**Background**

Builders of gas panels and vacuum lines need a straight fitting that joins a plain tube to the O-ring face seal port of a valve or filter. The valves and filters sit in rigid pipework and are taken out for service many times. Fitters work in finished rooms where hot work is banned. They carry wrenches, a tube cutter and a deburring tool.

**Goals**

- Let a valve be lifted out sideways while the pipework moves endwise by no more than 1 mm.
- Make both joints without turning the tube or the valve.
- Let a helium sniffer check the face joint once it is made up.
- Carry 600 bar at room temperature and 400 bar at 120 °C without yielding, and hold a vacuum of 1e-7 mbar.
- Keep a clear bore of at least 4 mm.

**Constraints**

- Port side: male 9/16-18 UNF thread to ASME B1.1, clear for 10 mm behind a flat end face. The face carries an AS568-010 O-ring, 6.07 x 1.78 mm, which stands 0.5 mm proud. Port and ring belong to the valve.
- Tube side: annealed stainless tube to ASTM A269, 6.35 ±0.13 mm outside, walls 0.9 to 1.65 mm, cut square and deburred.
- Length from the port's end face to the end of the fitting: at most 50 mm. Everything fits inside a 22 mm circle.
- Gases: dry, high-purity nitrogen, argon and helium. Nothing in the gas path may shed particles or vapour.
- Volume: 3,000 a year, in batches.
- Maker: a precision turning shop with its own tube welding. Its surface hardening cannot treat austenitic stainless steel.

---

**What the pressure asks**

1. **Loads.** The brief asks for 600 bar. The weld wall chosen below is good for 703 bar, so I load the other pieces at that pressure.
   - Face joint: 70.3 MPa over the O-ring's 9.63 mm outside diameter gives 5.1 kN, trying to part the joint.
   - Tube: 70.3 MPa over 6.35 mm gives 2.2 kN, trying to blow the tube out.

**A nut that stays on and gets out of the way**

2. **A swivel nut pulls a flat-faced gland onto the ring.** The gland need not turn, so the ring is not scuffed. The nut must slide back past the seal face for the valve to leave sideways.

3. **The rigid part is two pieces, butt welded behind the nut.**
   - A one-piece part would need the nut to go on from the tube end. Its hole would have to pass the body hexagon, 14.5 mm over the corners, which is wider than the 12.4 mm gland flange. No shoulder would be left.
   - With wrench flats in place of the hexagon, the hole must still pass the 11.11 mm tube thread. An 11.3 mm hole leaves about 13 mm² of flange, or 340 MPa at 600 bar.
   - With the weld, the nut's hole is 8.7 mm over an 8.1 mm neck. The bearing ring runs from 9.1 to 12.0 mm, 48 mm², at 106 MPa under 5.1 kN.

4. **Neck length follows from the nut.** The body hexagon starts 20.6 mm behind the seal face and the nut is 16.8 mm long. Slid back, the nut leaves the face 3.8 mm proud. Total slide is 13.3 mm. A longer neck would only use up the 50 mm length.

5. **The face nut comes from 11/16 in hexagon, 17.46 mm across flats.** Its thread relief is 14.5 mm in diameter, which leaves 1.48 mm at the flats and about 55 MPa through the leak ports. A 5/8 in bar leaves 0.69 mm there and about 100 MPa, before any preload or wrench load. A 3/4 in bar measures 21.8 mm over its corners, with almost nothing left inside the 22 mm circle.

6. **Two 2.0 mm leak ports pass through opposite flats.** They span 8 to 10 mm from the nut's mouth. The made-up seal lies at 9.5 mm, so leaking gas comes out where the sniffer can reach it.

**The wall at the weld**

7. **The gas path is 316 stainless, in bar dual-certified 316/316L.** Welding anneals the neck, so I hold it to the ASME B31.3 allowable stress. The neck is 8.1 mm outside and 4.6 mm inside. In 316, at 138 MPa, it rates 2 × 138 × 1.75/(8.1 − 0.724 × 1.75) = 70.7 MPa, or 707 bar, where 0.724 is twice the code's coefficient Y for so thick a wall. Plain 316L, at 115 MPa, rates 589 bar and misses the target. Dual-certified bar has the strength of the first and the low carbon that suits welding.

8. **The bore is 4.6 mm.** It matches the 4.55 mm bore of the thinnest tube. Both necks are drilled to 4.4 mm and reamed after welding, which takes 0.1 mm a side off the weld root.

**Gripping a plain tube**

9. **Two ferrules, driven by a nut.** A weld stub needs hot work, and a flare needs a tool the fitter doesn't carry. A single ferrule must be soft enough to seal and hard enough to bite, and its hard skin would sit in the gas. With two, a soft front ferrule seals and a hard back ferrule grips outside the gas path.

10. **The angles set the sequence.** The front ferrule's 17° cone enters a 20° seat, so its nose closes first. Its rear mouth is at 45° and the back ferrule's nose at 30°, so the tip bears first and is turned into the tube.

11. **The back ferrule is overaged 17-4PH, plasma nitrided.** The shop cannot harden 316, and this piece is not wetted. A hard skin bites while the core stays ductile.

12. **Tightening is 1 1/4 turns past finger tight, 1.59 mm on the 7/16-20 thread.** The body takes 5.3 mm of the nut's 8.4 mm thread at finger tight and 6.9 mm when swaged, so 1.5 mm is spare. I estimate 14 N·m, still to be tested.

13. **The tube stops 15.2 mm inside the finger-tight nut.** It then runs 6.2 mm past the front ferrule's nose, and the 6.5 mm socket holds it in line. The largest tube is 6.48 mm.

14. **Both nuts are silver plated inside.** Stainless threads gall when dry, and grease would give off vapour. The silver lies outside the gas path.

**Making 3,000 a year**

All six pieces are turned from bar on CNC lathes. Batches of this size would not repay dies or moulds.

- **Gland:** round bar; the seal face is lapped to Ra 0.25 µm.
- **Face nut and tube nut:** sawn from drawn hexagon and turned from both ends. The flats stay as drawn. The face nut is cross drilled.
- **Body:** 1/2 in hexagon, the next bar size over its thread, ordered cold drawn with certified strengths of at least 270 MPa yield and 530 MPa tensile. Cone, socket and thread are cut in one chucking so that they share an axis.
- **Front ferrule:** turned nose out, so the parting cut falls on the rear rim, which seals nothing.
- **Back ferrule:** turned nose out, then nitrided. It isn't tumbled, so the biting edge stays sharp.
- **Bought in:** bar only. The O-ring comes with the valve.

**Assembly**

1. Clean and inspect all pieces.
2. Slide the face nut over the gland's tail, thread toward the seal face.
3. Push the nut forward, which leaves 7.7 mm between it and the seam for the torch. Butt the body to the gland in collets, purge with argon and TIG weld without filler.
4. Ream through, polish the seam flush so that the nut passes it, wash out all chips and grit, and passivate in citric acid, which leaves the silver alone. Rinse with pure water, then dry.
5. Borescope and helium test every weld.
6. Drop in the front ferrule, then the back ferrule, noses first.
7. Run the tube nut on finger tight. Make up one fitting from each lot on a tube and burst it; cap and bag the rest.

**Check against the brief**

- **Sideways removal, 1 mm at most:** met. The nut clears the face by 3.8 mm, so only the ring's 0.5 mm has to be sprung open at each port, or 1.0 mm for a valve with two.
- **No turning of tube or valve:** met. The nuts turn while wrenches hold the body hexagon and the valve.
- **Leak check:** met; the ports open at the seal.
- **Many removals:** to be tested. Repeated make-ups must show how long the face nut's silver and the seal face last.
- **600 bar without yielding:** to be tested. The walls hold by calculation, but the ferrules' grip is unproven. The weakest ring clear of the tube nut is where the tube socket begins under the thread run-out, 9.3 mm over 6.5 mm. Combined stress there is √3 × 60 × 9.3²/(9.3² − 6.5²) = 203 MPa, against the 270 MPa certified for the body's drawn bar. Annealed 316, at 205 MPa, would leave almost no margin. The thinnest tube, with its 0.9 mm wall, is itself good for only 2 × 138 × 0.9/(6.35 − 0.8 × 0.9) = 44 MPa, so full pressure needs a thicker one. The face nut's tightening is still to be set: its preload must exceed the 4.4 kN with which 600 bar parts the joint, and the nut's shoulder and ported section must be worked out under it before release.
- **400 bar at 120 °C:** to be tested, again for the grip; the same ring sees 135 MPa.
- **1e-7 mbar:** to be tested.
- **Bore of 4 mm:** met, 4.6 mm.
- **Length of 50 mm:** met, 44.2 mm finger tight.
- **22 mm circle:** met, 20.0 mm over the face nut's corners.
- **Port and tube:** met. The made-up nut reaches over 9.5 mm of the 10 mm kept clear, and the 6.5 mm socket takes a 6.48 mm tube.
- **Clean gas path:** to be tested. The fitting's own surfaces there are bare 316.

**Weak spots**

- At the weld's allowable stress, that socket ring would rate only 2 × 138 × 1.4/(9.3 − 0.8 × 1.4) = 47 MPa, about 470 bar. Above that it keeps the code's margin only through the drawn strength of the bar, so the 703 bar figure belongs to the weld and not to the whole fitting. At 600 bar the ring needs an allowable stress of 60 × 8.18/(2 × 1.4) = 175 MPa, and the code allows two thirds of yield or a third of tensile strength, whichever is less. I therefore order the body's bar with certified strengths, as drawn, of at least 270 MPa yield and 530 MPa tensile, which allow 177 MPa.
- The tube nut has no hard stop. The fitter must count turns or gauge the gap. A nut left short can let the tube blow out. A sure check on the tightening is missed: it takes a gap gauge with every delivery, and the model doesn't have one. By calculation the gap between the body hexagon and the nut closes from 5.0 to 3.4 mm. Before release, make-up trials must find the widest gap at which the ferrules still hold, and so size the gauge.
- The grip of the back ferrule on the tube is unproven until the burst tests.
- Swaged ferrules stay on their tube, so a new tube end needs a new pair.

design.py (build123d, millimetres) builds the pieces and their assembly, and ends with product, the parts list, where each made piece names the folder of its shop programs. Its other words: bodies: what moves as one, the first standing still; joins: how the copies of a body hold; joints: a tree, each at 0 in the pose drawn; after: joints that move first; stops: copies that meet at the end of a range; order: each copy with the way it comes from, and how far; show: about six seconds of the product at work; stands: false if it is held, hung or bolted down; comes_out: pulls right out; part_of: the larger machine; yearly: how many are made in a year; spec: the ratings, loads, sizes and flows of such a product.

FILE: design.py
"""O-ring face seal gland to twin-ferrule tube fitting, 1/4 in, 316 stainless."""
from math import radians, tan

from build123d import *


LENGTH = 44.2  # seal face to the end of the finger-tight tube nut
BORE = 4.6  # reamed through the weld
TUBE_BORE = 6.5  # for 6.35 +-0.13 tube to ASTM A269
INSERTION = 15.2  # tube nut end to tube stop
EDGE, COLLAR_EDGE = 0.2, 0.4
NUT_CONE, BODY_CONE = 30, 15  # at the hexagons' corners
CORNER_R = 0.5  # of cold-drawn hexagon bar

# Face nut
FACE_AF, FACE_LEN, FACE_HEX = 17.46, 16.8, 13.9
FACE_COLLAR = 17.2
FACE_THREAD, FACE_MINOR, FACE_PITCH = 14.29, 12.9, 1.411  # 9/16-18 UNF-2B
FACE_MOUTH = 15.0
FACE_THREAD_LEN = 7.6
FACE_RELIEF_D, FACE_RELIEF_LEN = 14.5, 3.0
FACE_DEPTH = 13.5  # to the shoulder that draws the gland
FACE_HOLE = 8.7  # slides over the weld
PORT_D, PORT_AT = 2.0, 9.0  # leak test ports at the made-up seal

# Gland
NECK_D = 8.1
GLAND_LEN = 15.0
FLANGE_D, FLANGE_LEN = 12.4, 4.0
SEAL_EDGE = 0.5  # leaves a flat face for an AS568-010 O-ring, 6.07 x 1.78
FLANGE_FILLET = 0.4

# Body
BODY_AF, BODY_HEX = 12.7, 5.9
BODY_LAND = 12.3
BODY_END = 10.3  # hexagon to mouth
BODY_NECK = 5.6
NECK_FILLET = 0.5
TUBE_THREAD, TUBE_PITCH = 11.11, 1.27  # 7/16-20 UNF
RELIEF_D, RELIEF_LEN = 9.3, 2.5
CONE_D, CONE_ANGLE = 8.3, 20  # ferrule seat

# Tube nut
TUBE_AF, TUBE_LEN, TUBE_HEX = 14.29, 12.7, 9.6
TUBE_COLLAR = 13.8
TUBE_MOUTH = 11.6
TUBE_MINOR, TUBE_THREAD_LEN = 9.9, 8.4  # room for the 1 1/4 turns of swaging
TUBE_HOLE = 6.6
DRIVE_ANGLE = 15  # shoulder that drives the back ferrule

# Ferrules
FERRULE_D, NOSE_D = 9.2, 7.1
FRONT_LEN, FRONT_ANGLE = 4.8, 17  # shallower than its seat, so the nose closes first
CAM_D = 8.1  # 45 degree mouth that closes the back ferrule's nose
BACK_LEN, BACK_MIDDLE, BACK_STEP = 2.8, 1.5, 0.3
BACK_ANGLE = 30  # shallower than that mouth, so the tip bears first and rolls into the tube
WAIST_D = 7.9  # follows the nose into the mouth, clear of its rim
BACK_D = 9.7  # the nut's bore keeps it in line with the tube
HEEL_D, LEAD_IN = 7.5, 0.3  # rear land, and the chamfer that picks up the tube's end


def rise(d_large, d_small, angle):
    """Length of a cone between two diameters, at an angle from the end face."""
    return (d_large - d_small) / 2 * tan(radians(angle))


BODY_LEN = BODY_NECK + BODY_HEX + BODY_END
TUBE_STOP = LENGTH - INSERTION - GLAND_LEN

# Places along the axis, from the seal face
FACE_NUT_AT = -4.9
FRONT_AT = GLAND_LEN + BODY_LEN - rise(CONE_D, NOSE_D, 90 - CONE_ANGLE)
BACK_AT = FRONT_AT + FRONT_LEN - rise(CAM_D, NOSE_D, 45)
TUBE_NUT_AT = LENGTH - TUBE_LEN
TUBE_DEPTH = BACK_AT + BACK_LEN - TUBE_NUT_AT + rise(HEEL_D, TUBE_HOLE, DRIVE_ANGLE)
AXIS_Z = FACE_AF / 2
NUT_TURN, BODY_TURN = 30, 50  # about the axis


def section(*points):
    """Half section about Z through (diameter, z) points."""
    with BuildSketch(Plane.XZ) as half:
        with BuildLine():
            Polyline([(d / 2, z) for d, z in points], close=True)
        make_face()
    return half.sketch


def hexagon(af, length, land_d, angle):
    """Hexagon bar from z = 0, its corners coned down to a round land at each end."""
    over = 1.2 * af
    cone = rise(over, land_d, angle)
    with BuildPart() as bar:
        with BuildSketch() as outline:
            RegularPolygon(af / 2, 6, major_radius=False)
            fillet(outline.vertices(), CORNER_R)
        extrude(amount=length)
        revolve(section((0, 0), (land_d, 0), (over, cone), (over, length - cone), (land_d, length), (0, length)),
                mode=Mode.INTERSECT)
    return bar.part


def rim(piece, d, z):
    """The circular edge of that diameter at that height."""
    return piece.edges().filter_by(GeomType.CIRCLE).filter_by(
        lambda e: abs(2 * e.radius - d) < 0.01 and abs(e.arc_center.Z - z) < 0.01)


def make_face_nut():
    relief_end = FACE_THREAD_LEN + FACE_RELIEF_LEN
    with BuildPart() as nut:
        add(hexagon(FACE_AF, FACE_HEX, FACE_COLLAR, NUT_CONE))
        with BuildSketch(Plane.XY.offset(FACE_HEX)):
            Circle(FACE_COLLAR / 2)
        extrude(amount=FACE_LEN - FACE_HEX)
        # mouth, thread, relief, flange pocket, neck hole
        revolve(section((0, 0), (FACE_MOUTH, 0), (FACE_THREAD, rise(FACE_MOUTH, FACE_THREAD, 45)),
                        (FACE_THREAD, FACE_THREAD_LEN), (FACE_RELIEF_D, FACE_THREAD_LEN),
                        (FACE_RELIEF_D, relief_end), (FACE_MINOR, relief_end), (FACE_MINOR, FACE_DEPTH),
                        (FACE_HOLE, FACE_DEPTH), (FACE_HOLE, FACE_LEN), (0, FACE_LEN)), mode=Mode.SUBTRACT)
        chamfer(rim(nut, FACE_HOLE, FACE_DEPTH) + rim(nut, FACE_HOLE, FACE_LEN), EDGE)
        chamfer(rim(nut, FACE_COLLAR, FACE_LEN), COLLAR_EDGE)
        with BuildSketch(Plane.XZ):
            with Locations((0, PORT_AT)):
                Circle(PORT_D / 2)
        extrude(amount=FACE_AF, both=True, mode=Mode.SUBTRACT)
    return nut.part


def make_gland():
    with BuildPart() as gland:
        revolve(section((BORE, 0), (FLANGE_D, 0), (FLANGE_D, FLANGE_LEN), (NECK_D, FLANGE_LEN),
                        (NECK_D, GLAND_LEN), (BORE, GLAND_LEN)))
        chamfer(rim(gland, FLANGE_D, 0), SEAL_EDGE)
        chamfer(rim(gland, FLANGE_D, FLANGE_LEN) + rim(gland, BORE, 0), EDGE)
        fillet(rim(gland, NECK_D, FLANGE_LEN), FLANGE_FILLET)
    return gland.part


def make_body():
    hex_end = BODY_NECK + BODY_HEX
    lead = rise(TUBE_THREAD, RELIEF_D, 45)
    with BuildPart() as body:
        # weld neck, relief, thread
        revolve(section((0, 0), (NECK_D, 0), (NECK_D, hex_end), (RELIEF_D, hex_end),
                        (RELIEF_D, hex_end + RELIEF_LEN), (TUBE_THREAD, hex_end + RELIEF_LEN + lead),
                        (TUBE_THREAD, BODY_LEN - lead), (RELIEF_D, BODY_LEN), (0, BODY_LEN)))
        with Locations((0, 0, BODY_NECK)):
            add(hexagon(BODY_AF, BODY_HEX, BODY_LAND, BODY_CONE))
        fillet(rim(body, NECK_D, BODY_NECK) + rim(body, RELIEF_D, hex_end), NECK_FILLET)
        # bore, tube socket, ferrule seat
        revolve(section((0, 0), (BORE, 0), (BORE, TUBE_STOP), (TUBE_BORE, TUBE_STOP),
                        (TUBE_BORE, BODY_LEN - rise(CONE_D, TUBE_BORE, 90 - CONE_ANGLE)),
                        (CONE_D, BODY_LEN), (0, BODY_LEN)), mode=Mode.SUBTRACT)
    return body.part


def make_front_ferrule():
    with BuildPart() as ferrule:
        revolve(section((TUBE_BORE, 0), (NOSE_D, 0), (FERRULE_D, rise(FERRULE_D, NOSE_D, 90 - FRONT_ANGLE)),
                        (FERRULE_D, FRONT_LEN), (TUBE_BORE, FRONT_LEN)))
        chamfer(rim(ferrule, TUBE_BORE, FRONT_LEN), rise(CAM_D, TUBE_BORE, 45))
    return ferrule.part


def make_back_ferrule():
    drive_d = BACK_D - 2 * EDGE  # the broken edge clears the corner of the nut's bore
    drive_at = BACK_LEN - rise(drive_d, HEEL_D, DRIVE_ANGLE)
    with BuildPart() as ferrule:
        revolve(section((TUBE_BORE, 0), (NOSE_D, 0), (WAIST_D, rise(WAIST_D, NOSE_D, 90 - BACK_ANGLE)),
                        (WAIST_D, BACK_MIDDLE), (BACK_D, BACK_MIDDLE + BACK_STEP), (BACK_D, drive_at - EDGE),
                        (drive_d, drive_at), (HEEL_D, BACK_LEN), (TUBE_BORE, BACK_LEN)))
        chamfer(rim(ferrule, TUBE_BORE, BACK_LEN), LEAD_IN)
    return ferrule.part


def make_tube_nut():
    with BuildPart() as nut:
        add(hexagon(TUBE_AF, TUBE_HEX, TUBE_COLLAR, NUT_CONE))
        with BuildSketch(Plane.XY.offset(TUBE_HEX)):
            Circle(TUBE_COLLAR / 2)
        extrude(amount=TUBE_LEN - TUBE_HEX)
        # mouth, thread, ferrule room, drive shoulder, tube hole
        revolve(section((0, 0), (TUBE_MOUTH, 0), (TUBE_THREAD, rise(TUBE_MOUTH, TUBE_THREAD, 45)),
                        (TUBE_THREAD, TUBE_THREAD_LEN), (TUBE_MINOR, TUBE_THREAD_LEN),
                        (TUBE_MINOR, TUBE_DEPTH - rise(TUBE_MINOR, TUBE_HOLE, DRIVE_ANGLE)),
                        (TUBE_HOLE, TUBE_DEPTH), (TUBE_HOLE, TUBE_LEN), (0, TUBE_LEN)), mode=Mode.SUBTRACT)
        chamfer(rim(nut, TUBE_HOLE, TUBE_LEN), EDGE)
        chamfer(rim(nut, TUBE_COLLAR, TUBE_LEN), COLLAR_EDGE)
    return nut.part


if __name__ == "__main__":
    assembly = Compound(children=[
        Location((0, 0, AXIS_Z), (0, 90, 0)) * make_gland(),  # Gland-1
        Location((FACE_NUT_AT, 0, AXIS_Z), (0, 90, NUT_TURN)) * make_face_nut(),  # Face nut-1
        Location((GLAND_LEN, 0, AXIS_Z), (0, 90, BODY_TURN)) * make_body(),  # Body-1
        Location((FRONT_AT, 0, AXIS_Z), (0, 90, 0)) * make_front_ferrule(),  # Front ferrule-1
        Location((BACK_AT, 0, AXIS_Z), (0, 90, 0)) * make_back_ferrule(),  # Back ferrule-1
        Location((TUBE_NUT_AT, 0, AXIS_Z), (0, 90, NUT_TURN)) * make_tube_nut(),  # Tube nut-1
    ])

NUT_FORWARD = FLANGE_LEN - FACE_DEPTH - FACE_NUT_AT
NUT_BACK = GLAND_LEN + BODY_NECK - FACE_LEN - FACE_NUT_AT
NUT_OFF = 12 * 360  # off its thread and clear of the ferrules
BACK_OUT, FRONT_OUT = 4, 2
RATED_BAR = 703  # ASME B31.3 for the annealed wall at the weld, to 149 C; the code's factor is 0.96 at 204 C
WETTED = ["Gland-1", "Body-1", "Front ferrule-1"]

product = {
    "name": "O-ring face seal gland to tube fitting, 1/4 in",
    "yearly": 3000,
    "part_of": "gas line",
    "stands": False,  # the line holds it
    "pieces": {
        "Gland": {"folder": "gland", "material": "stainless steel 316", "finish": "stainless steel"},
        "Face nut": {"folder": "face_nut", "material": "stainless steel 316", "finish": "stainless steel", "inside": "silver",
                     "threads": [{"male": False, "d": FACE_THREAD, "pitch": FACE_PITCH,
                                  "from": [0, 0, 0], "to": [0, 0, FACE_THREAD_LEN]}]},
        "Body": {"folder": "body", "material": "stainless steel 316", "finish": "stainless steel",
                 "threads": [{"male": True, "d": TUBE_THREAD, "pitch": TUBE_PITCH,
                              "from": [0, 0, BODY_LEN], "to": [0, 0, BODY_LEN - BODY_END + RELIEF_LEN]}]},
        "Front ferrule": {"folder": "front_ferrule", "material": "stainless steel 316", "finish": "stainless steel"},
        "Back ferrule": {"folder": "back_ferrule", "material": "stainless steel 17-4PH", "finish": "stainless steel"},
        "Tube nut": {"folder": "tube_nut", "material": "stainless steel 316", "finish": "stainless steel", "inside": "silver",
                     "threads": [{"male": False, "d": TUBE_THREAD, "pitch": TUBE_PITCH,
                                  "from": [0, 0, 0], "to": [0, 0, TUBE_THREAD_LEN]}]},
    },
    "bodies": {"fitting": ["Gland-1", "Body-1"], "face nut": ["Face nut-1"], "tube nut": ["Tube nut-1"],
               "front ferrule": ["Front ferrule-1"], "back ferrule": ["Back ferrule-1"]},
    # Square butt, full-penetration TIG under argon purge, with the nut forward; the fixture's collets hold both necks
    # in line within 0.03. Once reamed and polished, each weld is borescoped and helium tested; one of each lot is burst
    "joins": [["Gland-1", "Body-1", "weld"]],
    "joints": [
        {"name": "swivel", "type": "turn-slide", "on": "fitting", "moves": "face nut",
         "at": [FACE_NUT_AT + FACE_DEPTH, 0, AXIS_Z], "axis": [1, 0, 0], "range": [NUT_FORWARD, NUT_BACK]},
        {"name": "grip", "type": "screw", "on": "fitting", "moves": "tube nut", "pitch": TUBE_PITCH,
         "at": [TUBE_NUT_AT, 0, AXIS_Z], "axis": [1, 0, 0], "range": [0, NUT_OFF], "comes_out": True},
        {"name": "back", "type": "turn-slide", "on": "fitting", "moves": "back ferrule", "at": [BACK_AT, 0, AXIS_Z],
         "axis": [1, 0, 0], "range": [0, BACK_OUT], "comes_out": True, "after": {"grip": NUT_OFF}},
        {"name": "front", "type": "turn-slide", "on": "fitting", "moves": "front ferrule", "at": [FRONT_AT, 0, AXIS_Z],
         "axis": [1, 0, 0], "range": [0, FRONT_OUT], "comes_out": True, "after": {"grip": NUT_OFF, "back.slide": BACK_OUT}},
    ],
    "stops": [
        {"joint": "swivel.slide", "at": NUT_FORWARD, "between": ["Face nut-1", "Gland-1"]},
        {"joint": "swivel.slide", "at": NUT_BACK, "between": ["Face nut-1", "Body-1"]},
        {"joint": "grip", "at": 0, "between": ["Tube nut-1", "Back ferrule-1"]},
        {"joint": "back.slide", "at": 0, "between": ["Back ferrule-1", "Front ferrule-1"]},
        {"joint": "front.slide", "at": 0, "between": ["Front ferrule-1", "Body-1"]},
    ],
    "order": [
        {"put": ["Gland-1"]},
        *[{"put": [copy], "from": [1, 0, 0], "travel": 25}
          for copy in ("Face nut-1", "Body-1", "Front ferrule-1", "Back ferrule-1", "Tube nut-1")],
    ],
    "show": [
        {"move": {"swivel.slide": NUT_BACK}, "seconds": 0.7},
        {"move": {"swivel.slide": NUT_FORWARD, "swivel.turn": -720}, "seconds": 1.5},
        {"move": {"grip": NUT_OFF}, "seconds": 1.5},
        {"move": {"back.slide": BACK_OUT, "front.slide": FRONT_OUT}, "seconds": 0.5},
        {"move": {"back.slide": 0, "front.slide": 0}, "seconds": 0.5},
        {"move": {"grip": 0}, "seconds": 1.5},
    ],
    "spec": {
        "mates": [["Face nut-1", "9/16-18 UNF"],
                  ["Gland-1", "O-ring face seal 1/4", [0, 0, AXIS_Z], [-1, 0, 0]],
                  ["Body-1", "twin-ferrule socket 6.35", [LENGTH - INSERTION, 0, AXIS_Z], [1, 0, 0]]],
        "vacuum": WETTED, "wetted": WETTED, "meets": ["N2", "Ar", "He"],
        "mbar": 1e-7, "bar": RATED_BAR, "range_c": [-23, 204], "grams": 44,
        "size": [LENGTH - FACE_NUT_AT, None, FACE_AF],
        "flows": [{"of": "nitrogen", "bar": RATED_BAR, "bore": BORE,
                   "in": [1, 0, AXIS_Z], "out": [LENGTH - INSERTION + 1, 0, AXIS_Z]}],
        "loads": [{"in": "Gland-1", "bar": RATED_BAR}, {"in": "Body-1", "bar": RATED_BAR},
                  {"on": "Face nut-1", "newtons": 5100, "way": [-1, 0, 0]},  # rated pressure over the O-ring
                  {"on": "Tube nut-1", "newtons": 2200, "way": [1, 0, 0]},  # and over the tube
                  {"joint": "grip", "newton_metres": 14}],  # swaging
    },
}
